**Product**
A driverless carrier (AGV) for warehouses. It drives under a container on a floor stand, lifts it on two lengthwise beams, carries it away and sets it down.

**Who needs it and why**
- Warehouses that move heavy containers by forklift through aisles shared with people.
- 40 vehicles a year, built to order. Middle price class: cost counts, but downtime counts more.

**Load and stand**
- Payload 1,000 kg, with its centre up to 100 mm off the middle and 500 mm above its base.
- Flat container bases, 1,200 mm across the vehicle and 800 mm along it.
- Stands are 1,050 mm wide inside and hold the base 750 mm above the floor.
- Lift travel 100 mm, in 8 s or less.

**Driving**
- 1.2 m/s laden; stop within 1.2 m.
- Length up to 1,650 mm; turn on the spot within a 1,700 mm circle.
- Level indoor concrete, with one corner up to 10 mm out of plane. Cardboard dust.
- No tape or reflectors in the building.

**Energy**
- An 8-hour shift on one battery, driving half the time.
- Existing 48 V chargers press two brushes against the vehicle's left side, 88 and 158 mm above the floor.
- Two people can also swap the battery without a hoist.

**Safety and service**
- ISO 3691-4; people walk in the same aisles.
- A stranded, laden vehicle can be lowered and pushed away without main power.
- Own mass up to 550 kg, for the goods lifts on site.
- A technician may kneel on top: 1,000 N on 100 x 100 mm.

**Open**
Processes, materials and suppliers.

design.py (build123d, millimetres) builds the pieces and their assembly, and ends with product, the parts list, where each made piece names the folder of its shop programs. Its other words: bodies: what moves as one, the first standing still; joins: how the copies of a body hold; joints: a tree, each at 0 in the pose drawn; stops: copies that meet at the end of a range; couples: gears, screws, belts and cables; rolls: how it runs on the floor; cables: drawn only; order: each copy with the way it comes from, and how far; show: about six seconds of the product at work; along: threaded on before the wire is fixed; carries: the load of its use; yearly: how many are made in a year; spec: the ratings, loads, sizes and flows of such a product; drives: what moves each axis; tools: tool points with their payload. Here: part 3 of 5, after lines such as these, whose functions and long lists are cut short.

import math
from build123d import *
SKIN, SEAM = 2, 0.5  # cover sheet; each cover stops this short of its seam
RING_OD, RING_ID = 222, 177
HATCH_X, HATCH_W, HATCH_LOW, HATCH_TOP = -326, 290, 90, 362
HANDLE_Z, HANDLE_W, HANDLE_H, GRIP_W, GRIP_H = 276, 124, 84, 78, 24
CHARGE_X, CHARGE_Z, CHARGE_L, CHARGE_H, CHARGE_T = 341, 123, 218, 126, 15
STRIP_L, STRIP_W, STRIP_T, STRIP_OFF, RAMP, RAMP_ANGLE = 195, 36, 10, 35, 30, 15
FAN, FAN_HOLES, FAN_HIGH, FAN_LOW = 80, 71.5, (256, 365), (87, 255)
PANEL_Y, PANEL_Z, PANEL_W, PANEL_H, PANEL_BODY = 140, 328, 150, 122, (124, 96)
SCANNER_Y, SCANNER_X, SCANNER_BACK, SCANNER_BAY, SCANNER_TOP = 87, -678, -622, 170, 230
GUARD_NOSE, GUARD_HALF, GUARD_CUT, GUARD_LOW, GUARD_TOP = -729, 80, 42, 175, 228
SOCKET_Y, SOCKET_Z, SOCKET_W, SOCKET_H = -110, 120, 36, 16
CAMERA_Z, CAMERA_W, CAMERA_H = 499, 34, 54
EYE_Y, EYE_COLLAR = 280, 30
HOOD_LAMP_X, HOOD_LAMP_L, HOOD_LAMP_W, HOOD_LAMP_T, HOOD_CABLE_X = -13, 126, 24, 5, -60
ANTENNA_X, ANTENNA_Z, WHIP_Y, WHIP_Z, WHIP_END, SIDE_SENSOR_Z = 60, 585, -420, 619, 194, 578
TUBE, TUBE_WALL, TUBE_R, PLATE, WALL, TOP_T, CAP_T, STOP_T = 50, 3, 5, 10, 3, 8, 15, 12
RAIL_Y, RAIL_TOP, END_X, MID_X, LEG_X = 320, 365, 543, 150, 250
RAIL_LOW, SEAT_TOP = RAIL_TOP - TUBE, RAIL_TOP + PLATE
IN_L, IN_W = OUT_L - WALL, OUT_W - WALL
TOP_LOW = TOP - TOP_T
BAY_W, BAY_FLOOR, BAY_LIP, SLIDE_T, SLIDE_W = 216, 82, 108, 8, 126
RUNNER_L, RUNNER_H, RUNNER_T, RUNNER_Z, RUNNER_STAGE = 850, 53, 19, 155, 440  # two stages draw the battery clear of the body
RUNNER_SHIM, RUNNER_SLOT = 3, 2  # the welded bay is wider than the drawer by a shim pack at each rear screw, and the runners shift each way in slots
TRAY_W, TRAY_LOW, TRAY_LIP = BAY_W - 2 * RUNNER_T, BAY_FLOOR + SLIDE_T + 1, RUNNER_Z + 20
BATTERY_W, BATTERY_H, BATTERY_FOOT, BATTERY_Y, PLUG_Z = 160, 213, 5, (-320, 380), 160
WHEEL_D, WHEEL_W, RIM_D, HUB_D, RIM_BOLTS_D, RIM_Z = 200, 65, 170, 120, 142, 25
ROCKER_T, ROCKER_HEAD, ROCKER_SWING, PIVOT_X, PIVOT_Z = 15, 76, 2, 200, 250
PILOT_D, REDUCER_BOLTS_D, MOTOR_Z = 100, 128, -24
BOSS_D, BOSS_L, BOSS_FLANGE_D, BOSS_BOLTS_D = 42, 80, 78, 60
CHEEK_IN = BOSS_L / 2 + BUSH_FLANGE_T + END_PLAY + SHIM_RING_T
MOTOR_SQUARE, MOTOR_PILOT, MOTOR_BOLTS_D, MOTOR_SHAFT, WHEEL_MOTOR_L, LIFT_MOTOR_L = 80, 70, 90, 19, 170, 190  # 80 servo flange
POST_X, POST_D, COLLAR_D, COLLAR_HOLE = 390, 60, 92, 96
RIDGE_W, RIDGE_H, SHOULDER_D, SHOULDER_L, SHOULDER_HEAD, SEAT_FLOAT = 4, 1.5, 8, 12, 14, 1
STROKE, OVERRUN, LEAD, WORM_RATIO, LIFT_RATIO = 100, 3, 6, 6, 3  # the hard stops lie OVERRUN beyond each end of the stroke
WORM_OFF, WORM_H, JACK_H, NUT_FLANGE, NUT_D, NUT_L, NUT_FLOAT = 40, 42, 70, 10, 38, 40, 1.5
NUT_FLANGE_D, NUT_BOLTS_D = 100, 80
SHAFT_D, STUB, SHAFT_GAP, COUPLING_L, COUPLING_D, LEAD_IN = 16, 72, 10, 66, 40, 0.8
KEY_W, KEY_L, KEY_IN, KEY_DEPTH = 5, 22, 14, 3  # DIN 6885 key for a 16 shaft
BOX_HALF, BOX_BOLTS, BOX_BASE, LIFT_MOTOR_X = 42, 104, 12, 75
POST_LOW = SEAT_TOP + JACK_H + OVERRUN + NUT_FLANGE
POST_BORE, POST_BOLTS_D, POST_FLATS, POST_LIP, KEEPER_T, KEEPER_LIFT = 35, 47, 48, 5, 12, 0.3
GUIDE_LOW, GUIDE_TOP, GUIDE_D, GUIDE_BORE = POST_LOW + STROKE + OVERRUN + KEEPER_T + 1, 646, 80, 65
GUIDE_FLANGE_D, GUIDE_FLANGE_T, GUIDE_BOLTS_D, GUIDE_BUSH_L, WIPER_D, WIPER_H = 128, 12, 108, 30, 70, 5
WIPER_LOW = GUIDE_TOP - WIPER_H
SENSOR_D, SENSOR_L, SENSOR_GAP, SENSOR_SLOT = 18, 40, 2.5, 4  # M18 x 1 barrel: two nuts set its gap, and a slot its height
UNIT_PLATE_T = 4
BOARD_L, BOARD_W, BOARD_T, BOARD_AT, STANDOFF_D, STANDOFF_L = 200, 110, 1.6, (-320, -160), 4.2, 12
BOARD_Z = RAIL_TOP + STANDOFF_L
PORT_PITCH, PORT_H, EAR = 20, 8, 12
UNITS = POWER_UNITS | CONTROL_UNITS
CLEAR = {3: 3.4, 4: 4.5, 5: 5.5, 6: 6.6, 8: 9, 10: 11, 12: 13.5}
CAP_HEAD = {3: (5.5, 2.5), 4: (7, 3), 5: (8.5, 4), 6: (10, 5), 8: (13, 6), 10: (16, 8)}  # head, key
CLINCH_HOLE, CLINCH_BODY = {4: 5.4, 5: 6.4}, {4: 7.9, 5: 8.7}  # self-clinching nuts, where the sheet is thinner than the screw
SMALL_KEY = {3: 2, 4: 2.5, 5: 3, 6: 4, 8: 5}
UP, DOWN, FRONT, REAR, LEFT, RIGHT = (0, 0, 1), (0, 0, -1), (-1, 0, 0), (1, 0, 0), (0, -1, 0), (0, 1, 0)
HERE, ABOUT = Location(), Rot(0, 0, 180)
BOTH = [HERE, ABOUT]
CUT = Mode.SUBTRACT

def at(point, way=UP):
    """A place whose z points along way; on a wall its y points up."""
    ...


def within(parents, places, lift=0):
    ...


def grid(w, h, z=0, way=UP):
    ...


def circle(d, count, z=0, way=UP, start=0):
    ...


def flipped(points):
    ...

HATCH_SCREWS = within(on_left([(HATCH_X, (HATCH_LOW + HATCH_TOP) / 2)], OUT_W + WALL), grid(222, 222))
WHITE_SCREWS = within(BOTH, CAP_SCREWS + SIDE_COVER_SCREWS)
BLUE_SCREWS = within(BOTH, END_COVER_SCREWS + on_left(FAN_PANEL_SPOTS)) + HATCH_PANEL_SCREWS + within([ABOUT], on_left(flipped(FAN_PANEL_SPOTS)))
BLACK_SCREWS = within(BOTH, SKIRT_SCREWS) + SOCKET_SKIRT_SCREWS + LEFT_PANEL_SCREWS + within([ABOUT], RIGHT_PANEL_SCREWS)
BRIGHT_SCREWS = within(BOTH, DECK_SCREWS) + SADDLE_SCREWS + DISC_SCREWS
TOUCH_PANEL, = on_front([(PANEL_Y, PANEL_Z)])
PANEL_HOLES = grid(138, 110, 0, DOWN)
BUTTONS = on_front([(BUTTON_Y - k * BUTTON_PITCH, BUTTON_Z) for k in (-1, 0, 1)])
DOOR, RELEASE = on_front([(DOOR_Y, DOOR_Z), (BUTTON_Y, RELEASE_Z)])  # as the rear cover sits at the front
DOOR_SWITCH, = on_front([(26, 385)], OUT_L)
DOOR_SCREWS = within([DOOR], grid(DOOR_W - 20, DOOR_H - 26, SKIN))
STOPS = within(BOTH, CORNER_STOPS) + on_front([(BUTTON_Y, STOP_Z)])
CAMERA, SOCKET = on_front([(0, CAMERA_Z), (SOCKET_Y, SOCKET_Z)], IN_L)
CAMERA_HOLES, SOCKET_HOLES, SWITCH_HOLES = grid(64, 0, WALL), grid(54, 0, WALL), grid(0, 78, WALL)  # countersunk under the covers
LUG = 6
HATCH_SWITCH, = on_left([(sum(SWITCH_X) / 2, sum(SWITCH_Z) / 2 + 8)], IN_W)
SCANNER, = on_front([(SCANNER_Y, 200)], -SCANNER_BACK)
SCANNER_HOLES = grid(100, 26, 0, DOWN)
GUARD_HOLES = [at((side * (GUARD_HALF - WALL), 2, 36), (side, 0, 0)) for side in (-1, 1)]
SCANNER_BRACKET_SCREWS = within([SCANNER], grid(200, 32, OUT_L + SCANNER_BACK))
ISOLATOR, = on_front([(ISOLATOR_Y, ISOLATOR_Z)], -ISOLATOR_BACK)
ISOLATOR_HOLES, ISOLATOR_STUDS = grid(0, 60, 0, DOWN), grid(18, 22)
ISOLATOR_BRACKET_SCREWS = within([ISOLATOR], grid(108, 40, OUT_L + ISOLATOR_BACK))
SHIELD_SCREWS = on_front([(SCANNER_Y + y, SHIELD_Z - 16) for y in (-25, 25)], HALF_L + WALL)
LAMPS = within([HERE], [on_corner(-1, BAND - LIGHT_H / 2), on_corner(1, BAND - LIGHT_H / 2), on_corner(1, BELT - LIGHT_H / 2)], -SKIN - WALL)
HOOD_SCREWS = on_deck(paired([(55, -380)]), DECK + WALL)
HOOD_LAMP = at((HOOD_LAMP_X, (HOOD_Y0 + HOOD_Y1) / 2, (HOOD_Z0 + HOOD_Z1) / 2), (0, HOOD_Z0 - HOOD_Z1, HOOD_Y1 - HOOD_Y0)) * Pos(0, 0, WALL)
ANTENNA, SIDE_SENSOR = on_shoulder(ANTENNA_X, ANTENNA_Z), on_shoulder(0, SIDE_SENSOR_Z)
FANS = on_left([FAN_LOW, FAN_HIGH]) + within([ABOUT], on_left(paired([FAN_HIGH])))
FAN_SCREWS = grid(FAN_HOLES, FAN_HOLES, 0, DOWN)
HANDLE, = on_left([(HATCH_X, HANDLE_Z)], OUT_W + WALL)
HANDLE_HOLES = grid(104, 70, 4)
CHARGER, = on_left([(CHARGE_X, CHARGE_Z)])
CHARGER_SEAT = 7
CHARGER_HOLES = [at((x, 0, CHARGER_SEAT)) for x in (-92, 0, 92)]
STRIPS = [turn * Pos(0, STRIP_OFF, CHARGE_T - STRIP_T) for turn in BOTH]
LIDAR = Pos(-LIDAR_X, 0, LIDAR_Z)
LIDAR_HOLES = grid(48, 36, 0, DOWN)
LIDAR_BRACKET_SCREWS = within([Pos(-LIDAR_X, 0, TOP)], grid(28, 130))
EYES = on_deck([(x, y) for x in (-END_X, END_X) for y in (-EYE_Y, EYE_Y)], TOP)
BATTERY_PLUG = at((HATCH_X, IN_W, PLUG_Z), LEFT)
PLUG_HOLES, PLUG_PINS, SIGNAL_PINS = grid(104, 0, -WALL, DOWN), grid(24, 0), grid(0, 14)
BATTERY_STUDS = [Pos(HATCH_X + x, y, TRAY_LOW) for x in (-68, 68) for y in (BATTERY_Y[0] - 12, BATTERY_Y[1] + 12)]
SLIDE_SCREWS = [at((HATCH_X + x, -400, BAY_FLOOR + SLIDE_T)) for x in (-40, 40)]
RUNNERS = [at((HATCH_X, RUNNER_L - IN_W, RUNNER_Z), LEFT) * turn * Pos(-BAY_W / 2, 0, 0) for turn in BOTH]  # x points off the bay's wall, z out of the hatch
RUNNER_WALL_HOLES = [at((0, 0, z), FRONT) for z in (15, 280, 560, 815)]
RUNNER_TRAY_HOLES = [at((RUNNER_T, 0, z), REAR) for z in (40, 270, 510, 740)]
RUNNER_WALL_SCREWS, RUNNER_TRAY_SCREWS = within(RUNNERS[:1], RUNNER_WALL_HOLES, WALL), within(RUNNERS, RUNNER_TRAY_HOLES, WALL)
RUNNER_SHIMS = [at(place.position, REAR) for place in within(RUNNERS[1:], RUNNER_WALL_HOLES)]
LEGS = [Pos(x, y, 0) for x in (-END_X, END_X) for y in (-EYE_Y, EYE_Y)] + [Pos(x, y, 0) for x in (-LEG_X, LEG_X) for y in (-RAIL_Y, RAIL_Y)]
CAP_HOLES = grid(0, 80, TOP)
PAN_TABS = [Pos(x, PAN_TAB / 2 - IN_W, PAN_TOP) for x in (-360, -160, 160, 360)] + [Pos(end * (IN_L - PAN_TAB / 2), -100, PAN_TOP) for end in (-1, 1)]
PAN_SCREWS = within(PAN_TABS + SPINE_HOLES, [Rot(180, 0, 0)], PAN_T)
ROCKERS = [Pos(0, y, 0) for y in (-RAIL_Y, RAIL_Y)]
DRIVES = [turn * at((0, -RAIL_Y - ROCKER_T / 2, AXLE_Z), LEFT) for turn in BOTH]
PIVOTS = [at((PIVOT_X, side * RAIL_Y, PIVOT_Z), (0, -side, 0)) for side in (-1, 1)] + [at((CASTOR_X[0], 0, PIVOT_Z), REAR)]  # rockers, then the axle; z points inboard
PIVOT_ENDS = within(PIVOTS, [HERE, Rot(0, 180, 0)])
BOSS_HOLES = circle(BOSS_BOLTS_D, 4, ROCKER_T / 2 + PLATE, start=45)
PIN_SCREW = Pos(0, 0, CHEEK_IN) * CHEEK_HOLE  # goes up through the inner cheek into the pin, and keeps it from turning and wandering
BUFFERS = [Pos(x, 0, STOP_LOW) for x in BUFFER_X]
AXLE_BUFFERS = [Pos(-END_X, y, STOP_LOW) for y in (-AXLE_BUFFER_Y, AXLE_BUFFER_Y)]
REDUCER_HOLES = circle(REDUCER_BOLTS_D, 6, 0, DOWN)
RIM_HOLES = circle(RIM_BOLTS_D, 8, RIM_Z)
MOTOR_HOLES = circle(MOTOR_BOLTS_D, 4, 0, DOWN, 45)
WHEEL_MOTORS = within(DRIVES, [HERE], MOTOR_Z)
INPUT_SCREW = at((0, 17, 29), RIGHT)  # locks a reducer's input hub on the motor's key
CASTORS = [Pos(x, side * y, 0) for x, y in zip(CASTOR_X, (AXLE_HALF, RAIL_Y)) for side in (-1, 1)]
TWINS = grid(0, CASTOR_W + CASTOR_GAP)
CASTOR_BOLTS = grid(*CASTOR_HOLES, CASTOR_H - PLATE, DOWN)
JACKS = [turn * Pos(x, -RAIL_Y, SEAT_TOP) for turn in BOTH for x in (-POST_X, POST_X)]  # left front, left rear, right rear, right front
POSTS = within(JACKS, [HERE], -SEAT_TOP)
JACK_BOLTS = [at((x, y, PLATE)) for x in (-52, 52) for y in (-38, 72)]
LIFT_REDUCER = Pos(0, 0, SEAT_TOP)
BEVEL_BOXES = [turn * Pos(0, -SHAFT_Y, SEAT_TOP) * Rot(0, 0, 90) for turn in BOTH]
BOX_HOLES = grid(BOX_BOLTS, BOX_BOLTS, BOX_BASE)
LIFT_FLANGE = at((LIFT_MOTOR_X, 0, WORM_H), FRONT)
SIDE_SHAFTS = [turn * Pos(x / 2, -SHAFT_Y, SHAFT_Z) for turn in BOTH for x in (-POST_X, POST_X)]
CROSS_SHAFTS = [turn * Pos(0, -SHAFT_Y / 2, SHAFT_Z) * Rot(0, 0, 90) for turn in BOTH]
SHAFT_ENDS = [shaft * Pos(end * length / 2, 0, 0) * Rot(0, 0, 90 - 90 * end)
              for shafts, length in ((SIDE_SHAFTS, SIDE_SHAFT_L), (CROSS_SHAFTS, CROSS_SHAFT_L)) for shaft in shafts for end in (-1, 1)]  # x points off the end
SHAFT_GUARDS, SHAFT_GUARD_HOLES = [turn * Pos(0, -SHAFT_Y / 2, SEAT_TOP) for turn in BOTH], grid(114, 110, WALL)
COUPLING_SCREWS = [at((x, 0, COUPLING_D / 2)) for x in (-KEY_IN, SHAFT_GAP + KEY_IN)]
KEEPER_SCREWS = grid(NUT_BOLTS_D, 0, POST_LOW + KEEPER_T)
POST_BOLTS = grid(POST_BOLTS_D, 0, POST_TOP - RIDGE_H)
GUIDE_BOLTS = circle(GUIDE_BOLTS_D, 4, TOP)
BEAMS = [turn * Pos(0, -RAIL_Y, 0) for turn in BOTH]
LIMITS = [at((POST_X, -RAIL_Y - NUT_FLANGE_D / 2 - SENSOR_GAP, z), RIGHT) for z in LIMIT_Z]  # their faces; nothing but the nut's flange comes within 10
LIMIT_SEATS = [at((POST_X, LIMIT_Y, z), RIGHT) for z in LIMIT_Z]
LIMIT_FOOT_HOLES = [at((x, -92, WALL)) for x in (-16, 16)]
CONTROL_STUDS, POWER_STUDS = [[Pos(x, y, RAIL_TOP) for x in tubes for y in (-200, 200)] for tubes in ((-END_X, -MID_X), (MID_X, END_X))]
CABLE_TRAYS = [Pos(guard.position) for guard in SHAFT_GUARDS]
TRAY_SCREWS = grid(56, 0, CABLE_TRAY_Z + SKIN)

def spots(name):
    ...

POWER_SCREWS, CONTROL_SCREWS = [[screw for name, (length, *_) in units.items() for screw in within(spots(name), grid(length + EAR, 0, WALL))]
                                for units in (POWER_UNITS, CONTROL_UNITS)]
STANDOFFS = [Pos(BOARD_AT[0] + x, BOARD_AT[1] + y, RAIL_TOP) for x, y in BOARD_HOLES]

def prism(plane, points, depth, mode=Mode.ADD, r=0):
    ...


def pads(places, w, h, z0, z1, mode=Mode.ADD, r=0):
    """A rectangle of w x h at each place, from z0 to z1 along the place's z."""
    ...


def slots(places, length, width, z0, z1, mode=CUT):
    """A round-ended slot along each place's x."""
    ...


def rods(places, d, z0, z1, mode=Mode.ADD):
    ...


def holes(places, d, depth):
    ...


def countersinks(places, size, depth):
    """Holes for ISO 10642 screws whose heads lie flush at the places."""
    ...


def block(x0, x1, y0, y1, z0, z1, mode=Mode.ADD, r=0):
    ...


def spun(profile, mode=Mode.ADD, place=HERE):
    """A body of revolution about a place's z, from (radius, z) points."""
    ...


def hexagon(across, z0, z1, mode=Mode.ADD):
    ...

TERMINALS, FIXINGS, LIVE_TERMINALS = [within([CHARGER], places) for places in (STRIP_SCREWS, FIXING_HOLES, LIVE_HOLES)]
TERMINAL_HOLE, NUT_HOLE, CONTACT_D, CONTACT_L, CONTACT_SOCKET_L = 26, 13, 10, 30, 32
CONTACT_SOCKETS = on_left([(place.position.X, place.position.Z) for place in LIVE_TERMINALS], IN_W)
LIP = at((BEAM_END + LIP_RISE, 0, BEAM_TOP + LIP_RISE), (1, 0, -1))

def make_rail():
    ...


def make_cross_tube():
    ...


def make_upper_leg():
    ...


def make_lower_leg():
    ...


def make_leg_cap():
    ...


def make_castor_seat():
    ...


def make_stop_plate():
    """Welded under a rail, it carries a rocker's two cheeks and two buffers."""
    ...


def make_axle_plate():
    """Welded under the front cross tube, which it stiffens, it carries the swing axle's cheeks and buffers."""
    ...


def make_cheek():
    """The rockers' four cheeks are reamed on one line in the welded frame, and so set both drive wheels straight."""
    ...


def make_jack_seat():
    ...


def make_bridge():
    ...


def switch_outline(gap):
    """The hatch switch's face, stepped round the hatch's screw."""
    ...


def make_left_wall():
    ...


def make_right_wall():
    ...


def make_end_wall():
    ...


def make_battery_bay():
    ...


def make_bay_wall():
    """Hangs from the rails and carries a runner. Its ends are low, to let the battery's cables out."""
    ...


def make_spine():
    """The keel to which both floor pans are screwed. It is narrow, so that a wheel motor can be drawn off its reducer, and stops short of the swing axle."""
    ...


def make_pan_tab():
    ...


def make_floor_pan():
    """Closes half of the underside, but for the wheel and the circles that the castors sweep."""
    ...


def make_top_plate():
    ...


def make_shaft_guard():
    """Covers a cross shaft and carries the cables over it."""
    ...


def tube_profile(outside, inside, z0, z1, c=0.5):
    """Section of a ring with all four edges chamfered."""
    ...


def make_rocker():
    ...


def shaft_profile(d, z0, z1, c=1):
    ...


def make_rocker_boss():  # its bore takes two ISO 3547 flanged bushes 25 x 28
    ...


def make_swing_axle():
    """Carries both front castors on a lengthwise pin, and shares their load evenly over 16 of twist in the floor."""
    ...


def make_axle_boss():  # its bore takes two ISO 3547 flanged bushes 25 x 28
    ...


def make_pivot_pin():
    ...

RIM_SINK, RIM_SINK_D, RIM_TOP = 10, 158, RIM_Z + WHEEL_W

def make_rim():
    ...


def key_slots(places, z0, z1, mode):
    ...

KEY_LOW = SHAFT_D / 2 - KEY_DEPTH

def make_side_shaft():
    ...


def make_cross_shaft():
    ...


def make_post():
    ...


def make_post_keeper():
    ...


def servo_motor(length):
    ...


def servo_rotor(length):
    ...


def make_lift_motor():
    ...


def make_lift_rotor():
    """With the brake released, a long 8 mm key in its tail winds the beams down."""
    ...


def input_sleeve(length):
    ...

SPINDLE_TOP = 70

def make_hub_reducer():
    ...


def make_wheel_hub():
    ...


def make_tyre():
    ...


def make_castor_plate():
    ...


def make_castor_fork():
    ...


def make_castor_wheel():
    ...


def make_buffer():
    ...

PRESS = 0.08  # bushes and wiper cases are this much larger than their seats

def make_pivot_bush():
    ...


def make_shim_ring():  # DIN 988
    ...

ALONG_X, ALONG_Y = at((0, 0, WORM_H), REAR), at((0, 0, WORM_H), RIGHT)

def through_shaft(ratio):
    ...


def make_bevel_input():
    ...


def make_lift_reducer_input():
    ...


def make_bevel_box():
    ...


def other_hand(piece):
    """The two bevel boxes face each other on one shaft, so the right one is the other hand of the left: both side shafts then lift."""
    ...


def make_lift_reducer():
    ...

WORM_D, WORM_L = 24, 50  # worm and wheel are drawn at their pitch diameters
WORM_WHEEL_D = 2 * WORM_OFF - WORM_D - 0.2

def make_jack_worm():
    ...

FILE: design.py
def make_jack():
    with BuildPart() as jack:
        block(-64, 64, -50, 84, 0, PLATE, r=8)
        block(-BOX_HALF, BOX_HALF, -BOX_HALF, WORM_OFF + 22, 0, JACK_H - 6, r=8)
        rods([HERE], 64, 0, JACK_H)
        holes(JACK_BOLTS, CLEAR[10], PLATE)
        rods([HERE], WORM_WHEEL_D + 0.2, WORM_H - 15.1, WORM_H + 15.1, CUT)
        rods([HERE], 30.1, PLATE, JACK_H, CUT)
        rods([Pos(0, WORM_OFF, 0) * ALONG_X], SHAFT_D + 0.1, -STUB, STUB, CUT)
        rods([Pos(0, WORM_OFF, 0) * ALONG_X], WORM_D + 2, -WORM_L / 2 - 0.1, WORM_L / 2 + 0.1, CUT)
    return jack.part


def make_jack_screw():
    """The ring on its tip is the lift's upper stop: an overrun stays within the jack, and puts no load on the top plate."""
    ring = POST_LOW + NUT_L + STROKE + OVERRUN - SEAT_TOP
    with BuildPart() as screw:
        rods([HERE], 30, PLATE + 0.1, ring)
        rods([HERE], POST_BORE - 2 * NUT_FLOAT, ring, ring + 8)
        rods([HERE], WORM_WHEEL_D, WORM_H - 15, WORM_H + 15)
    return screw.part


NUT_HOLES = circle(NUT_BOLTS_D, 4, POST_LOW - SEAT_TOP)


def make_jack_nut():  # its flange rocks on a spherical seat, which is not drawn
    top = POST_LOW - SEAT_TOP
    with BuildPart() as nut:
        rods([HERE], NUT_FLANGE_D, top - NUT_FLANGE, top)
        rods([HERE], NUT_D, top, top + NUT_L)
        holes(NUT_HOLES, 8, NUT_FLANGE)
        rods([HERE], 30.05, top - NUT_FLANGE, top + NUT_L, CUT)
    return nut.part

def make_coupling():
    start, axis = (SHAFT_GAP - COUPLING_L) / 2, at((0, 0, 0), REAR)
    with BuildPart() as coupling:
        rods([axis], COUPLING_D, start, start + COUPLING_L)
        rods([axis], COUPLING_D + 1, 0, SHAFT_GAP, CUT)
        rods([axis], COUPLING_D - 4, 0, SHAFT_GAP)  # the spider between the hubs
        for x0, x1 in ((start, 0), (SHAFT_GAP, start + COUPLING_L)):
            rods([axis], SHAFT_D + 0.03, x0, x1, CUT)
            block(x0, x1, -KEY_W / 2 - 0.02, KEY_W / 2 + 0.02, 0, KEY_LOW + KEY_W + 0.3, CUT)
        holes(COUPLING_SCREWS, 5, COUPLING_D / 2 - KEY_LOW)
    return coupling.part


def make_key():
    with BuildPart() as key:
        key_slots([Pos(-KEY_IN, 0, 0)], KEY_LOW, KEY_LOW + KEY_W, Mode.ADD)
    return key.part


def make_guide_bush():
    with BuildPart() as bush:
        spun(tube_profile(GUIDE_BORE + PRESS, POST_D + 0.02, 0, GUIDE_BUSH_L))
    return bush.part


WIPER_RIM = (WIPER_D + PRESS) / 2


def make_wiper_case():
    with BuildPart() as case:
        spun([(POST_D / 2 + 1, 0), (WIPER_RIM - 0.3, 0), (WIPER_RIM, 0.5), (WIPER_RIM, WIPER_H), (WIPER_RIM - 1, WIPER_H), (WIPER_RIM - 1, 1), (POST_D / 2 + 1, 1)])
    return case.part


def make_wiper():
    lip = POST_D / 2 - 0.5  # drawn into the post that it presses on
    with BuildPart() as wiper:
        spun([(POST_D / 2 + 1, 1), (WIPER_RIM - 1, 1), (WIPER_RIM - 1, WIPER_H), (POST_D / 2 + 0.6, WIPER_H + 2), (lip, WIPER_H + 2), (lip, WIPER_H + 1)])
    return wiper.part


# A runner's three members. Their ball cages are drawn as part of the middle one, and its lock-out lever is left off
RUNNER_TAB = 3


def runner_member(half, start):
    prism(Plane.XY.offset(start), half + [(x, -y) for x, y in half[::-1]], RUNNER_L - start)


def runner_stops(x0, x1, y0, y1, *starts):
    for z in starts:
        for side in (-1, 1):
            block(x0, x1, side * y0, side * y1, z, z + RUNNER_TAB)


def runner_inserts(places):
    rods(places, 9, -6, 0)
    holes(places, 5, 6)


def make_outer_runner():
    top = RUNNER_H / 2
    with BuildPart() as member:
        runner_member([(0, top), (13, top), (13, top - 5), (11, top - 5), (11, top - 2), (2, top - 2)], 0)
        runner_stops(2, 7.9, 8, 16, 0, RUNNER_STAGE + 2 * RUNNER_TAB)
        runner_inserts(RUNNER_WALL_HOLES)
    return member.part


def make_middle_runner():
    top = RUNNER_H / 2 - 2.1
    with BuildPart() as member:
        runner_member([(8, 18), (2.1, 18), (2.1, top), (10.9, top), (10.9, 19), (17, 19), (17, 13), (15, 13), (15, 17), (10, 17)], RUNNER_TAB)
        runner_stops(2.1, 8, 8, 18, RUNNER_TAB)
        runner_stops(10, 16.9, 6, 10.8, RUNNER_TAB, RUNNER_STAGE + 3 * RUNNER_TAB)
    return member.part


def make_inner_runner():
    with BuildPart() as member:
        runner_member([(17, 10.9), (10.1, 10.9), (10.1, 16.9), (14.9, 16.9), (14.9, 12.9), (RUNNER_T, 12.9)], 2 * RUNNER_TAB)
        runner_stops(10.1, 17, 6, 10.9, 2 * RUNNER_TAB)
        runner_inserts(RUNNER_TRAY_HOLES)
    return member.part


def make_runner_shim():  # its leaves are drawn as one
    with BuildPart() as shim:
        pads([HERE], 30, 44, 0, RUNNER_SHIM, r=2)
        slots([Pos(0, -20, 0) * Rot(0, 0, 90)], 46, 6, 0, RUNNER_SHIM)
    return shim.part


# ---------------------------------------------------------------- bought fittings and electrics


def make_eye():  # DIN 580 M12
    with BuildPart() as eye:
        with Locations(at((0, 0, 27.5), REAR)):
            Torus(21, 6)
        spun([(0, -20.5), (6, -20.5), (6, 0), (EYE_COLLAR / 2, 0), (EYE_COLLAR / 2, 9), (13, 10.5), (0, 10.5)])
    return eye.part


STEM_L = 42


def panel_stem():
    """The body of a 22 mm panel device: M22 x 1, then the contacts with their plug."""
    rods([HERE], 22, -14, 0)
    rods([HERE], 19, -STEM_L, 0)


def make_stop_base():
    with BuildPart() as base:
        spun([(0, 0), (26, 0), (26, 6), (24.5, 7), (0, 7)])
        panel_stem()
    return base.part


def make_stop_collar():
    with BuildPart() as collar:
        spun([(0, 7), (24, 7), (20.5, 25), (18.5, 27), (0, 27)])
        holes([Rot(0, 0, 90 * k) * at((24, 0, 14), REAR) for k in range(4)], 3.5, 3)  # its four small screws
    return collar.part


def make_stop_head():
    with BuildPart() as head:
        pads([HERE], 30, 30, 27, 36, r=10)
        fillet(head.edges().group_by(Axis.Z)[-1], 2.5)
    return head.part


def make_button():
    with BuildPart() as button:
        spun([(0, 0), (17.5, 0), (17.5, 1), (15, 3), (11, 3), (11, 1), (0, 1)])
        panel_stem()
    return button.part


def make_release_switch():
    with BuildPart() as switch:
        spun([(0, 0), (15, 0), (15, 2), (13, 4), (9, 4), (9, 9), (0, 9)])
        pads([HERE], 2, 8, 1, 9, CUT)
        panel_stem()
    return switch.part


def make_button_cap():
    with BuildPart() as cap:
        rods([HERE], 21.8, 1, 3)
    return cap.part


def nut(d, across_flats, height):
    with BuildPart() as piece:
        hexagon(across_flats, 0, height)
        rods([HERE], d, 0, height, CUT)
    return piece.part


SCREEN = (106, 80)


def make_touch_panel():
    with BuildPart() as panel:
        pads([HERE], PANEL_W, PANEL_H, 0, 6, r=4)
        chamfer(panel.edges().group_by(Axis.Z)[-1], 1)
        pads([HERE], *PANEL_BODY, -34, 0, r=2)
        pads([HERE], 20, 16, -40, 0)
        pads([HERE], *SCREEN, 4, 6, CUT)
        holes(PANEL_HOLES, 3, 4.8)
    return panel.part


def make_screen():
    with BuildPart() as screen:
        pads([HERE], *SCREEN, 4, 5.5)
    return screen.part


LENS = Pos(0, 7, 0)


def make_camera():
    with BuildPart() as camera:
        pads([HERE], CAMERA_W, CAMERA_H, 0, 8, r=CAMERA_W / 2 - 0.01)
        rods([LENS], 32, 0, 10)
        pads([HERE], 46, 62, -26, 0, r=4)
        pads([HERE], 76, 14, -LUG, 0, r=4)
        rods([HERE], 12, -32, 0)
        rods([LENS], 24, 7, 10, CUT)
        holes(CAMERA_HOLES, 3, WALL + LUG)
    return camera.part


def make_lens():
    with BuildPart() as lens:
        rods([LENS], 24, 7, 9)
    return lens.part


OPTICS = at((0, -22, SCANNER_BACK - SCANNER_X), LEFT)


def make_scanner():
    yoke = GUARD_HALF - WALL
    with BuildPart() as scanner:
        pads([HERE], 2 * yoke, 40, 0, 46)
        half = [(53, 0), (53, 78), (31, 100)]
        prism(at((0, -22, 0), LEFT), half + flipped(half)[::-1], -44, r=3)
        rods([HERE], 16, -12, 0)
        holes(SCANNER_HOLES, 5, 10)
        holes(GUARD_HOLES, 5, 10)
    return scanner.part


def make_scanner_optics():
    with BuildPart() as optics:
        spun([(0, 0), (44, 0), (44, 12), (42, 13), (41, 22), (42, 23), (41, 34), (39, 36), (0, 36)])
    return optics.part


def make_lidar():
    with BuildPart() as lidar:
        pads([HERE], 65, 65, 0, 40, r=4)
        chamfer(lidar.edges().group_by(Axis.Z)[-1], 2)
        rods([HERE], 46, 0, 55)
        rods([at((0, 0, 14), REAR)], 14, 0, 42)
        holes(LIDAR_HOLES, 3, 7)
        holes(grid(52, 52, 40), 5, 3)  # the sunk screws of its lid
    return lidar.part


def make_lidar_dome():
    with BuildPart() as dome:
        with Locations((0, 0, 55)):
            Sphere(21.5, arc_size1=0, align=(Align.CENTER, Align.CENTER, Align.MIN))
    return dome.part


SPINDLE = [(0, 4), (7, 4), (7, 9), (4, 9), (4, 19), (0, 19)]


def make_isolator():
    with BuildPart() as isolator:
        pads([HERE], 40, 72, 0, 12, r=8)
        rods([HERE], 34, 0, 18)
        rods(ISOLATOR_STUDS, 14, -12, 0)
        holes(ISOLATOR_HOLES, 5, 9)
        spun(SPINDLE, CUT)
    return isolator.part


def make_isolator_handle():
    half = [(18, 12), (42, 12), (50, 35), (60, 35), (64, 14)]
    with BuildPart() as handle:
        prism(at((-7, 0, 0), FRONT) * Rot(0, 0, 90), half + [(u, -v) for u, v in half[::-1]], -14, r=2)
        spun(SPINDLE)
    return handle.part


CONTACT_NECK = CHARGE_T - STRIP_T + 0.2


def make_contact_pin():
    """Its z points into the body, from the strip's back."""
    r = CONTACT_D / 2
    with BuildPart() as pin:
        spun([(0, 0), (6, 0), (6, CONTACT_NECK), (9, CONTACT_NECK), (9, CONTACT_NECK + 2), (r, CONTACT_NECK + 2), (r, CONTACT_L - 3), (r - 2, CONTACT_L), (0, CONTACT_L)])
        rods([HERE], 6, 0, 13, CUT)
    return pin.part


def make_contact_socket():
    with BuildPart() as socket:
        rods([HERE], 22, -CONTACT_SOCKET_L, 0)
        pads([HERE], 64, SOCKET_H, -LUG, 0, r=1.5)
        spun([(0, 0), (CONTACT_D / 2 + 2, 0), (CONTACT_D / 2, -2), (CONTACT_D / 2, -22), (0, -22)], CUT)
        holes(SOCKET_HOLES, 3, WALL + LUG)
    return socket.part


def make_socket():
    with BuildPart() as socket:
        pads([HERE], SOCKET_W, SOCKET_H, -42, SKIN + WALL, r=1.5)
        pads([HERE], 64, SOCKET_H, -LUG, 0, r=1.5)
        pads(grid(16, 0), 13, 10, -8, SKIN + WALL, CUT)
        pads([HERE], 6, 4, -8, SKIN + WALL, CUT)
        holes(SOCKET_HOLES, 3, WALL + LUG)
    return socket.part


def make_hatch_switch():
    with BuildPart() as switch:
        prism(Plane.XY, switch_outline(0), WALL, r=1.5)
        pads([HERE], 26, 58, -20, 0, r=2)
        pads([HERE], 26, 90, -LUG, 0, r=2)
        holes(SWITCH_HOLES, 3, WALL + LUG)
    return switch.part


def make_sensor():
    with BuildPart() as sensor:
        spun(shaft_profile(SENSOR_D, -SENSOR_L, 0, 0.5))
    return sensor.part


def make_lamp():
    with BuildPart() as lamp:
        pads([HERE], 70, 22, -6, 0, r=3)
    return lamp.part


def make_hood_lamp():
    with BuildPart() as lamp:
        pads([HERE], HOOD_LAMP_L, HOOD_LAMP_W, 0, HOOD_LAMP_T, r=2)
    return lamp.part


def make_ring_lamp():
    with BuildPart() as lamp:
        rods([HERE], RING_OD + 4, TOP_LOW - 5, TOP_LOW)
        rods([HERE], RING_ID - 4, TOP_LOW - 5, TOP_LOW, CUT)
    return lamp.part


def make_side_sensor():
    with BuildPart() as sensor:
        prism(Plane.YZ.offset(-40), [(-14, 0), (14, 0), (14, 6), (2.5, 16.5), (-14, 2)], 80)  # its face stands upright and looks out under the hood
        rods([HERE], 12, -16, 0)
    return sensor.part


WHIP = at((WHIP_END, WHIP_Y, WHIP_Z), REAR)


def make_antenna():
    knee = (ANTENNA * Pos(0, 0, 13)).position
    with BuildPart() as antenna:
        rods([ANTENNA], 8, -12, 0)
        rods([ANTENNA], 13, 0, 17)
        rods([Pos(knee)], 6, 0, WHIP_Z - knee.Z + 3)
        rods([WHIP], 4, ANTENNA_X - WHIP_END, 0)
        rods([WHIP], 8, -30, 0)
        rods([WHIP], 11, -17, 0)
    return antenna.part


def make_antenna_tip():
    with BuildPart() as tip:
        rods([HERE], 10, 0, 11)
        fillet(tip.edges().sort_by(Axis.Z)[-1], 2)
    return tip.part


def make_fan_guard():
    with BuildPart() as guard:
        pads([HERE], FAN, FAN, 0, 8, r=5)
        chamfer(guard.edges().group_by(Axis.Z)[-1], 1)
        rods([HERE], FAN - 6, 0, 5.5, CUT)
        with BuildSketch(Plane.XY) as slots:
            for k, r in enumerate((35, 28, 21, 14, 7)):
                with BuildSketch(mode=Mode.PRIVATE) as ring:
                    Circle(r + 2)
                    Circle(r - 2, mode=CUT)
                    with PolarLocations(r, 4, 25 * k):
                        Rectangle(6, 2.5, mode=CUT)
                add(ring.sketch)
        extrude(slots.sketch, 8, mode=CUT)
        holes(FAN_SCREWS, 4, 6.8)
    return guard.part


def make_fan():
    with BuildPart() as fan:
        pads([HERE], FAN, FAN, -SKIN - 25, -SKIN, r=4)
        rods([HERE], FAN - 4, -SKIN - 25, -SKIN, CUT)
        for d in (62, 46):  # finger guard
            rods([HERE], d + 2, -SKIN - 25, -SKIN - 23)
            rods([HERE], d - 2, -SKIN - 25, -SKIN - 23, CUT)
        rods([HERE], 32, -SKIN - 25, -SKIN - 2)
        pads([Rot(0, 0, 90 * k) for k in (0, 1)], FAN - 2, 4, -SKIN - 25, -SKIN - 22)
        with Locations(*[Rot(0, 0, 360 * k / 7) * Pos(25, 0, -SKIN - 11) * Rot(35, 0, 0) for k in range(7)]):
            Box(22, 18, 1.5)
        holes(within([HERE], FAN_SCREWS, SKIN + 25), 8, 21)
        holes(within([HERE], FAN_SCREWS, SKIN + 4), CLEAR[4], 4)
    return fan.part


def make_handle():
    with BuildPart() as handle:
        pads([HERE], HANDLE_W, HANDLE_H, 0, 4, r=6)
        chamfer(handle.edges().group_by(Axis.Z)[-1], 1)
        pads([HERE], GRIP_W + 8, GRIP_H + 18, -24, 0, r=3)
        pads([Pos(0, -2, 0)], GRIP_W, GRIP_H, -20, 4, CUT, 4)
        pads([Pos(0, 2, 0)], GRIP_W, GRIP_H + 8, -20, -2, CUT, 4)
        pads([Pos(0, -26, 0)], 100, 1.2, 3, 4, CUT)
        countersinks(HANDLE_HOLES, 5, 4)
    return handle.part


def make_battery():
    low, (y0, y1) = TRAY_LOW + WALL, BATTERY_Y
    with BuildPart() as battery:
        block(HATCH_X - BATTERY_W / 2, HATCH_X + BATTERY_W / 2, y0, y1, low, low + BATTERY_H, r=6)
        block(HATCH_X - BATTERY_W / 2, HATCH_X + BATTERY_W / 2, y0 - 22, y1 + 22, low, low + BATTERY_FOOT, r=6)
        pads([BATTERY_PLUG], 60, 30, 22, IN_W - y1, r=3)
        for y, out in ((y0, LEFT), (y1, RIGHT)):  # a grip at each end, for two people
            grip = at((HATCH_X, y, low + BATTERY_H - 20), out)
            pads([grip], 120, 16, 0, 44, r=4)
            pads([grip], 96, 16, 0, 30, CUT)
        rods(within([BATTERY_PLUG], PLUG_PINS), 8, 22, 41, CUT)
        rods(within([BATTERY_PLUG], SIGNAL_PINS), 3, 22, 41, CUT)
        rods(BATTERY_STUDS, CLEAR[6], WALL, WALL + BATTERY_FOOT, CUT)
    return battery.part


def make_battery_plug():
    with BuildPart() as plug:
        pads([HERE], 80, 70, 0, 42, r=4)
        pads([HERE], 120, 30, 0, LUG, r=4)
        pads([HERE], 62, 32, 19, 42, CUT, 4)
        chamfer(plug.faces().sort_by(Axis.Z)[-1].inner_wires()[0].edges(), 5)  # the funnel that finds the battery's nose
        holes(PLUG_HOLES, 4, WALL + LUG)
        rods(PLUG_PINS, 8, 8, 42, CUT)
        rods(SIGNAL_PINS, 3, 8, 42, CUT)
    return plug.part


def battery_contact(d, tip):
    with BuildPart() as pin:
        spun(shaft_profile(d, 8, tip, d / 8))
    return pin.part


def unit_plugs(name):
    _, _, height, rows, count, _ = UNITS[name]
    return [Pos(PORT_PITCH * (k - (count - 1) / 2), PORT_PITCH * (row - (rows - 1) / 2), height + PORT_H) for row in range(rows) for k in range(count)]


def unit(name, fins=0):
    """A boxed unit with two mounting ears and its plugs on top."""
    length, width, height, *_ = UNITS[name]
    with BuildPart() as box:
        pads([HERE], length, width, 0, height, r=3)
        pads([HERE], length + 2 * EAR, 20, 0, WALL, r=3)
        if fins:
            pads([Pos((k - (fins - 1) / 2) * (length - 20) / fins, side * width / 2, 0) for k in range(fins) for side in (-1, 1)], 6, width / 2, 6, height, CUT)
        pads(unit_plugs(name), 14, 14, -PORT_H, 0)
        holes(grid(length + EAR, 0, WALL), CLEAR[4], WALL)
    return box.part


def cap_screw(d, length):
    head, key = CAP_HEAD[d]
    with BuildPart() as screw:
        spun([(0, -length), (0.4 * d, -length), (d / 2, 0.1 * d - length), (d / 2, 0), (head / 2, 0), (head / 2, 0.9 * d), (0.45 * head, d), (0, d)])
        hexagon(key, 0.45 * d, d, CUT)
    return screw.part


def sunk_screw(d, length):
    with BuildPart() as screw:
        spun([(0, -length), (0.4 * d, -length), (d / 2, 0.1 * d - length), (d / 2, -0.62 * d), (1.12 * d, 0), (0, 0)])
        hexagon(SMALL_KEY[d], -0.44 * d, 0, CUT)
    return screw.part


def button_screw(d, length):
    with BuildPart() as screw:
        spun([(0, -length), (0.4 * d, -length), (d / 2, 0.1 * d - length), (d / 2, 0), (0.95 * d, 0), (0.95 * d, 0.08 * d), (0.86 * d, 0.22 * d), (0.66 * d, 0.42 * d),
              (0.4 * d, 0.55 * d), (0, 0.55 * d)])
        hexagon(SMALL_KEY[d], 0.2 * d, d, CUT)
    return screw.part


def make_shoulder_screw():
    head = SHOULDER_HEAD / 2
    with BuildPart() as screw:
        spun([(0, -10), (2.4, -10), (3, -9.4), (3, 0), (SHOULDER_D / 2, 0), (SHOULDER_D / 2, SHOULDER_L), (head, SHOULDER_L), (head, SHOULDER_L + 2.5),
              (head - 0.5, SHOULDER_L + 3), (0, SHOULDER_L + 3)])
        hexagon(SMALL_KEY[6], SHOULDER_L, SHOULDER_L + 3, CUT)
    return screw.part


def set_screw(d, length):
    with BuildPart() as screw:
        spun([(0, -length), (d / 2 - 0.6, -length), (d / 2, 0.6 - length), (d / 2, 0), (0, 0)])
        hexagon(d / 2, -0.39 * length, 0, CUT)
    return screw.part


def clinch_nut(d):
    with BuildPart() as piece:
        rods([HERE], CLINCH_BODY[d], 0, 2)
        rods([HERE], CLINCH_HOLE[d], -0.9, 0)
        rods([HERE], d, -0.9, 2, CUT)
    return piece.part


def make_lock_nut():
    with BuildPart() as piece:
        hexagon(10, 0, 5.2)
        spun([(0, 5.2), (4.7, 5.2), (4, 7), (0, 7)])
        rods([HERE], 6, 0, 7, CUT)
    return piece.part


def threaded_stud(d, length):
    with BuildPart() as pin:
        spun([(0, 0), (d / 2, 0), (d / 2, length - 0.1 * d), (0.4 * d, length), (0, length)])
    return pin.part


def make_weld_stud():  # ISO 13918 PT
    with BuildPart() as pin:
        add(threaded_stud(6, 16))
        rods([HERE], 7.5, 0, 1)
    return pin.part


def make_standoff():
    with BuildPart() as standoff:
        rods([HERE], STANDOFF_D, 0, STANDOFF_L)
        rods([HERE], 3, 0, STANDOFF_L, CUT)
    return standoff.part


# ---------------------------------------------------------------- where the copies stand


def behind(places, grip=SKIN):
    """The far side of what is clamped at each place, facing away from it."""
    return within(places, [Rot(180, 0, 0)], grip)


LIFT_MOTOR_PLACE = LIFT_REDUCER * LIFT_FLANGE
CLINCHED = {  # the sheets that carry clinch nuts: their size and places
    "Left wall-1": (5, behind(HATCH_SCREWS, 2 * WALL) + behind(within([CHARGER], CHARGER_HOLES), CHARGER_SEAT + SKIN + WALL)),
    "Battery bay-1": (5, behind(SLIDE_SCREWS, SLIDE_T + WALL)),
    "Battery tray-1": (5, behind(within([HANDLE], HANDLE_HOLES), 4 + 2 * WALL)),
    "Isolator bracket-1": (4, behind(ISOLATOR_BRACKET_SCREWS, 2 * WALL)),
    **{f"{name}-{k + 1}": (size, behind(within([place], screws), grip)) for name, places, size, screws, grip in (
        ("End wall", BOTH, 4, SHIELD_SCREWS, 2 * WALL + SKIN), ("Scanner bracket", BOTH, 4, SCANNER_BRACKET_SCREWS, 2 * WALL),
        ("Lidar bracket", BOTH, 5, LIDAR_BRACKET_SCREWS, TOP_T + WALL), ("Shaft guard", SHAFT_GUARDS, 5, TRAY_SCREWS, SKIN + WALL)) for k, place in enumerate(places)},
}
PLACES = {
    # Frame
    "Rail": ROCKERS,
    "Cross tube": [Pos(x, 0, 0) for x in (-END_X, -MID_X, MID_X, END_X)],
    "Upper leg": LEGS,
    "Leg cap": LEGS,
    "Lower leg": CASTORS[:2],
    "Castor seat": CASTORS,
    "Stop plate": ROCKERS,
    "Axle plate": [HERE],
    "Cheek": within(PIVOT_ENDS, [HERE], CHEEK_IN),
    "Jack seat": JACKS,
    "Bridge": [HERE],
    "Battery bay": [HERE],
    "Bay wall": [Pos(HATCH_X - (BAY_W + WALL) / 2, 0, 0), Pos(HATCH_X + (BAY_W + WALL) / 2 + RUNNER_SHIM, 0, 0)],
    "Spine": [HERE],
    "Left wall": [HERE],
    "Right wall": [ABOUT],
    "End wall": BOTH,
    "Pan tab": within(BOTH, PAN_TABS),
    "Floor pan": BOTH,
    "Pan screw": within(BOTH, PAN_SCREWS),
    "Top plate": [HERE],
    "Top plate screw": within(LEGS, CAP_HOLES),
    # Running gear
    "Rocker": ROCKERS,
    "Rocker boss": PIVOTS[:2],
    "Boss screw": within(PIVOTS[:2], BOSS_HOLES),
    "Swing axle": [HERE],
    "Axle boss": PIVOTS[2:],
    "Pivot bush": within(PIVOT_ENDS, [HERE], BOSS_L / 2),
    "Shim ring": within(PIVOT_ENDS, [HERE], CHEEK_IN),
    "Pivot pin": PIVOTS,
    "Pin screw": within(PIVOTS, [PIN_SCREW]),
    "Buffer": within(ROCKERS, BUFFERS) + AXLE_BUFFERS,
    "Hub reducer": DRIVES,
    "Wheel hub": DRIVES,
    "Hub reducer input": WHEEL_MOTORS,
    "Reducer bolt": within(DRIVES, REDUCER_HOLES, ROCKER_T),
    "Wheel motor": WHEEL_MOTORS,
    "Wheel motor rotor": WHEEL_MOTORS,
    "Motor bolt": within(WHEEL_MOTORS + [LIFT_MOTOR_PLACE], MOTOR_HOLES, PLATE),
    "Input screw": within(WHEEL_MOTORS + [LIFT_MOTOR_PLACE], [INPUT_SCREW]),
    "Rim": DRIVES,
    "Tyre": DRIVES,
    "Rim bolt": within(DRIVES, RIM_HOLES, WHEEL_W - RIM_SINK),
    "Castor plate": CASTORS,
    "Castor fork": CASTORS,
    "Castor wheel": within(CASTORS, TWINS),
    "Castor bolt": within(CASTORS, CASTOR_BOLTS),
    # Lift
    "Lift reducer": [LIFT_REDUCER],
    "Lift reducer input": [LIFT_MOTOR_PLACE],
    "Lift reducer output": [LIFT_REDUCER * ABOUT],
    "Lift motor": [LIFT_MOTOR_PLACE],
    "Lift motor rotor": [LIFT_MOTOR_PLACE],
    "Bevel box": BEVEL_BOXES[:1],
    "Bevel input": BEVEL_BOXES[:1],
    "Bevel output": BEVEL_BOXES[:1],
    "Mirrored bevel box": BEVEL_BOXES[1:],
    "Mirrored bevel input": BEVEL_BOXES[1:],
    "Mirrored bevel output": BEVEL_BOXES[1:],
    "Gearbox bolt": within([LIFT_REDUCER, *BEVEL_BOXES], BOX_HOLES),
    "Side shaft": SIDE_SHAFTS,
    "Cross shaft": CROSS_SHAFTS,
    "Key": SHAFT_ENDS,
    "Coupling": SHAFT_ENDS,
    "Coupling screw": within(SHAFT_ENDS, COUPLING_SCREWS),
    "Shaft guard": SHAFT_GUARDS,
    "Shaft guard screw": within(SHAFT_GUARDS, SHAFT_GUARD_HOLES),
    "Jack": JACKS,
    "Jack worm": within(JACKS, [Pos(0, WORM_OFF, 0)]),
    "Jack screw": JACKS,
    "Jack nut": JACKS,
    "Jack bolt": within(JACKS, JACK_BOLTS),
    "Post": POSTS,
    "Post keeper": POSTS,
    "Keeper screw": within(POSTS, KEEPER_SCREWS),
    "Guide": POSTS,
    "Guide bush": within(POSTS, [Pos(0, 0, z) for z in (GUIDE_LOW, WIPER_LOW - GUIDE_BUSH_L)]),
    "Wiper case": within(POSTS, [HERE], WIPER_LOW),
    "Wiper": within(POSTS, [HERE], WIPER_LOW),
    "Guide screw": within(POSTS, GUIDE_BOLTS),
    "Beam": BEAMS,
    "Beam lip": within(BEAMS, within(BOTH, [LIP])),
    "Beam seat": POSTS,
    "Beam screw": within(POSTS, POST_BOLTS),
    "Pad": BEAMS,
    "Limit bracket": [HERE],
    "Limit switch": LIMITS,
    "Sensor nut": LIMIT_SEATS + behind(LIMIT_SEATS + [ABOUT * DOOR_SWITCH], WALL),
    "Limit bracket screw": within([JACKS[1]], LIMIT_FOOT_HOLES),
    # Skin
    "End cap": BOTH,
    "Deck plate": BOTH,
    "Saddle": [HERE],
    "Light ring": [HERE],
    "Centre disc": [HERE],
    "Side cover": BOTH,
    "Front cover": [HERE],
    "Rear cover": [ABOUT],
    "Service door": [ABOUT],
    "Door screw": within([ABOUT], DOOR_SCREWS),
    "Door switch": [ABOUT * DOOR_SWITCH],
    "Front skirt": [HERE],
    "Rear skirt": [ABOUT],
    "Hatch panel": [HERE],
    "Fan panel": BOTH,
    "Mirrored fan panel": [ABOUT],
    "Left lower panel": [HERE],
    "Right lower panel": [ABOUT],
    "Left light": BOTH,
    "Right light": BOTH,
    "Low light": BOTH,
    "White screw": WHITE_SCREWS,
    "Blue screw": BLUE_SCREWS,
    "Black screw": BLACK_SCREWS,
    "Deck screw": BRIGHT_SCREWS,
    "Lifting eye": EYES,
    "Hood": BOTH,
    "Hood screw": within(BOTH, HOOD_SCREWS),
    # Battery and charging
    "Battery slide": [HERE],
    "Slide screw": SLIDE_SCREWS,
    "Outer runner": RUNNERS,
    "Middle runner": RUNNERS,
    "Inner runner": RUNNERS,
    "Runner screw": RUNNER_WALL_SCREWS + RUNNER_TRAY_SCREWS,
    "Runner shim": RUNNER_SHIMS,
    "Shim screw": within(RUNNER_SHIMS, [HERE], RUNNER_SHIM + WALL),
    "Battery tray": [HERE],
    "Tray gusset": [Pos(HATCH_X + x, 0, 0) for x in (-70, 70)],
    "Battery": [HERE],
    "Battery stud": BATTERY_STUDS,
    "Battery nut": within(BATTERY_STUDS, [HERE], WALL + BATTERY_FOOT),
    "Battery socket": [BATTERY_PLUG],
    "Battery contact": within([BATTERY_PLUG], PLUG_PINS),
    "Battery signal contact": within([BATTERY_PLUG], SIGNAL_PINS),
    "Battery socket screw": within([BATTERY_PLUG], PLUG_HOLES),
    "Hatch": [HERE],
    "Hatch screw": HATCH_SCREWS,
    "Handle": [HANDLE],
    "Handle screw": within([HANDLE], HANDLE_HOLES),
    "Hatch switch": [HATCH_SWITCH],
    "Charging plate": [CHARGER],

    "Charging strip": within([CHARGER], STRIPS),
    "Strip screw": FIXINGS,
    "Terminal screw": LIVE_TERMINALS,
    "Strip lock nut": behind(FIXINGS, CHARGE_T),
    "Contact pin": behind(LIVE_TERMINALS, STRIP_T),
    "Contact socket": CONTACT_SOCKETS,
    "Charging plate screw": within([CHARGER], CHARGER_HOLES),
    "Charging socket": [SOCKET],
    "Isolator bracket": [HERE],
    "Isolator": [ISOLATOR],
    "Isolator handle": [ISOLATOR],
    "Isolator screw": within([ISOLATOR], ISOLATOR_HOLES, WALL),
    # Sensors and controls in the skin
    "Scanner bracket": BOTH,
    "Bracket screw": within(BOTH, SCANNER_BRACKET_SCREWS) + ISOLATOR_BRACKET_SCREWS,
    "Scanner": within(BOTH, [SCANNER]),
    "Scanner optics": within(BOTH, [SCANNER * OPTICS]),
    "Scanner screw": within(within(BOTH, [SCANNER]), SCANNER_HOLES, WALL),
    "Scanner guard": BOTH,
    "Guard screw": within(within(BOTH, [SCANNER]), GUARD_HOLES, WALL),
    "Scanner shield": BOTH,
    "Shield screw": within(BOTH, SHIELD_SCREWS),
    "Lidar bracket": BOTH,
    "Lidar bracket screw": within(BOTH, LIDAR_BRACKET_SCREWS),
    "Lidar": within(BOTH, [LIDAR]),
    "Lidar dome": within(BOTH, [LIDAR]),
    "Lidar screw": within(within(BOTH, [LIDAR]), LIDAR_HOLES, WALL),
    "Camera": within(BOTH, [CAMERA]),
    "Camera lens": within(BOTH, [CAMERA]),
    "Fitting screw": within(within(BOTH, [CAMERA]), CAMERA_HOLES) + within([SOCKET, *CONTACT_SOCKETS], SOCKET_HOLES) + within([HATCH_SWITCH], SWITCH_HOLES),
    "Side sensor": within(BOTH, [SIDE_SENSOR]),
    "Side sensor nut": within(BOTH, behind([SIDE_SENSOR])),
    "Antenna": BOTH,
    "Antenna tip": within(BOTH, [WHIP]),
    "Antenna nut": within(BOTH, behind([ANTENNA])),
    "Stop base": STOPS,
    "Stop collar": STOPS,
    "Stop head": STOPS,
    "Button": BUTTONS,
    "Green cap": BUTTONS[:1],
    "Red cap": BUTTONS[1:2],
    "Blue cap": BUTTONS[2:],
    "Release switch": [ABOUT * RELEASE],
    "Panel nut": behind(STOPS + BUTTONS + [ABOUT * RELEASE]),
    "Touch panel": [TOUCH_PANEL],
    "Screen": [TOUCH_PANEL],
    "Touch panel screw": within([TOUCH_PANEL], PANEL_HOLES, SKIN),
    "Lamp": within(BOTH, LAMPS),
    "Hood lamp": within(BOTH, [HOOD_LAMP]),
    "Ring lamp": [HERE],
    "Fan guard": FANS,
    "Fan": FANS,
    "Fan screw": within(FANS, FAN_SCREWS, SKIN + 4),
    "Small clinch nut": [place for size, places in CLINCHED.values() if size == 4 for place in places],
    "Large clinch nut": [place for size, places in CLINCHED.values() if size == 5 for place in places],
    # Electrical plates
    "Power plate": [HERE],
    "Control plate": [HERE],
    "Cable tray": CABLE_TRAYS,
    "Cable tray screw": within(CABLE_TRAYS, TRAY_SCREWS),
    "Weld stud": CONTROL_STUDS + POWER_STUDS,
    "Plate nut": within(CONTROL_STUDS + POWER_STUDS, [HERE], UNIT_PLATE_T),
    "Servo drive": spots("Servo drive"),
    "Converter": spots("Converter"),
    "Brake chopper": spots("Brake chopper"),
    "Brake release unit": spots("Brake release unit"),
    "Charge diode": spots("Charge diode"),
    "Precharge unit": spots("Precharge unit"),
    "Voltage relay": spots("Voltage relay"),
    "Contactor": spots("Contactor"),
    "Fuse holder": spots("Fuse holder"),
    "Charge fuse": spots("Charge fuse"),
    "Control fuse": spots("Control fuse"),
    "Power block": spots("Power block"),
    "Computer": spots("Computer"),
    "Safety controller": spots("Safety controller"),
    "Ethernet switch": spots("Ethernet switch"),
    "Wireless client": spots("Wireless client"),
    "Remote receiver": spots("Remote receiver"),
    "Terminal strip": spots("Terminal strip"),
    "Sounder": spots("Sounder"),
    "Unit screw": POWER_SCREWS + CONTROL_SCREWS,
    "Standoff": STANDOFFS,
    "IO board": [Pos(*BOARD_AT, BOARD_Z)],
    "Board screw": within(STANDOFFS, [HERE], STANDOFF_L + BOARD_T),
}


def placed(name, piece):
    return [place * piece for place in PLACES[name]]


if __name__ == "__main__":
    assembly = Compound(children=[
        *placed("Rail", make_rail()),  # Rail
        *placed("Cross tube", make_cross_tube()),  # Cross tube
        *placed("Upper leg", make_upper_leg()),  # Upper leg
        *placed("Leg cap", make_leg_cap()),  # Leg cap
        *placed("Lower leg", make_lower_leg()),  # Lower leg
        *placed("Castor seat", make_castor_seat()),  # Castor seat
        *placed("Stop plate", make_stop_plate()),  # Stop plate
        *placed("Axle plate", make_axle_plate()),  # Axle plate
        *placed("Cheek", make_cheek()),  # Cheek
        *placed("Jack seat", make_jack_seat()),  # Jack seat
        *placed("Bridge", make_bridge()),  # Bridge
        *placed("Battery bay", make_battery_bay()),  # Battery bay
        *placed("Bay wall", make_bay_wall()),  # Bay wall
        *placed("Spine", make_spine()),  # Spine
        *placed("Left wall", make_left_wall()),  # Left wall
        *placed("Right wall", make_right_wall()),  # Right wall
        *placed("End wall", make_end_wall()),  # End wall
        *placed("Pan tab", make_pan_tab()),  # Pan tab
        *placed("Floor pan", make_floor_pan()),  # Floor pan
        *placed("Pan screw", button_screw(4, 8)),  # Pan screw
        *placed("Top plate", make_top_plate()),  # Top plate
        *placed("Top plate screw", sunk_screw(6, 20)),  # Top plate screw
        *placed("Rocker", make_rocker()),  # Rocker
        *placed("Rocker boss", make_rocker_boss()),  # Rocker boss
        *placed("Boss screw", cap_screw(8, 25)),  # Boss screw
        *placed("Swing axle", make_swing_axle()),  # Swing axle
        *placed("Axle boss", make_axle_boss()),  # Axle boss
        *placed("Pivot bush", make_pivot_bush()),  # Pivot bush
        *placed("Shim ring", make_shim_ring()),  # Shim ring
        *placed("Pivot pin", make_pivot_pin()),  # Pivot pin
        *placed("Pin screw", cap_screw(6, 25)),  # Pin screw
        *placed("Buffer", make_buffer()),  # Buffer
        *placed("Hub reducer", make_hub_reducer()),  # Hub reducer
        *placed("Wheel hub", make_wheel_hub()),  # Wheel hub
        *placed("Hub reducer input", input_sleeve(SPINDLE_TOP - MOTOR_Z - 0.5)),  # Hub reducer input
        *placed("Reducer bolt", cap_screw(8, 25)),  # Reducer bolt
        *placed("Wheel motor", servo_motor(WHEEL_MOTOR_L)),  # Wheel motor
        *placed("Wheel motor rotor", servo_rotor(WHEEL_MOTOR_L)),  # Wheel motor rotor
        *placed("Motor bolt", cap_screw(6, 20)),  # Motor bolt
        *placed("Input screw", set_screw(5, 5)),  # Input screw
        *placed("Rim", make_rim()),  # Rim
        *placed("Tyre", make_tyre()),  # Tyre
        *placed("Rim bolt", cap_screw(8, 65)),  # Rim bolt
        *placed("Castor plate", make_castor_plate()),  # Castor plate
        *placed("Castor fork", make_castor_fork()),  # Castor fork
        *placed("Castor wheel", make_castor_wheel()),  # Castor wheel
        *placed("Castor bolt", cap_screw(10, 20)),  # Castor bolt
        *placed("Lift reducer", make_lift_reducer()),  # Lift reducer
        *placed("Lift reducer input", make_lift_reducer_input()),  # Lift reducer input
        *placed("Lift reducer output", through_shaft(LIFT_RATIO)),  # Lift reducer output
        *placed("Lift motor", make_lift_motor()),  # Lift motor
        *placed("Lift motor rotor", make_lift_rotor()),  # Lift motor rotor
        *placed("Bevel box", make_bevel_box()),  # Bevel box
        *placed("Bevel input", make_bevel_input()),  # Bevel input
        *placed("Bevel output", through_shaft(1)),  # Bevel output
        *placed("Mirrored bevel box", other_hand(make_bevel_box())),  # Mirrored bevel box
        *placed("Mirrored bevel input", other_hand(make_bevel_input())),  # Mirrored bevel input
        *placed("Mirrored bevel output", other_hand(through_shaft(1))),  # Mirrored bevel output
        *placed("Gearbox bolt", cap_screw(8, 20)),  # Gearbox bolt
        *placed("Side shaft", make_side_shaft()),  # Side shaft
        *placed("Cross shaft", make_cross_shaft()),  # Cross shaft
        *placed("Key", make_key()),  # Key
        *placed("Coupling", make_coupling()),  # Coupling
        *placed("Coupling screw", set_screw(5, 10)),  # Coupling screw
        *placed("Shaft guard", make_shaft_guard()),  # Shaft guard
        *placed("Shaft guard screw", cap_screw(5, 10)),  # Shaft guard screw
        *placed("Jack", make_jack()),  # Jack
        *placed("Jack worm", make_jack_worm()),  # Jack worm
        *placed("Jack screw", make_jack_screw()),  # Jack screw
        *placed("Jack nut", make_jack_nut()),  # Jack nut
        *placed("Jack bolt", cap_screw(10, 20)),  # Jack bolt
        *placed("Post", make_post()),  # Post
        *placed("Post keeper", make_post_keeper()),  # Post keeper
        *placed("Keeper screw", sunk_screw(8, 20)),  # Keeper screw
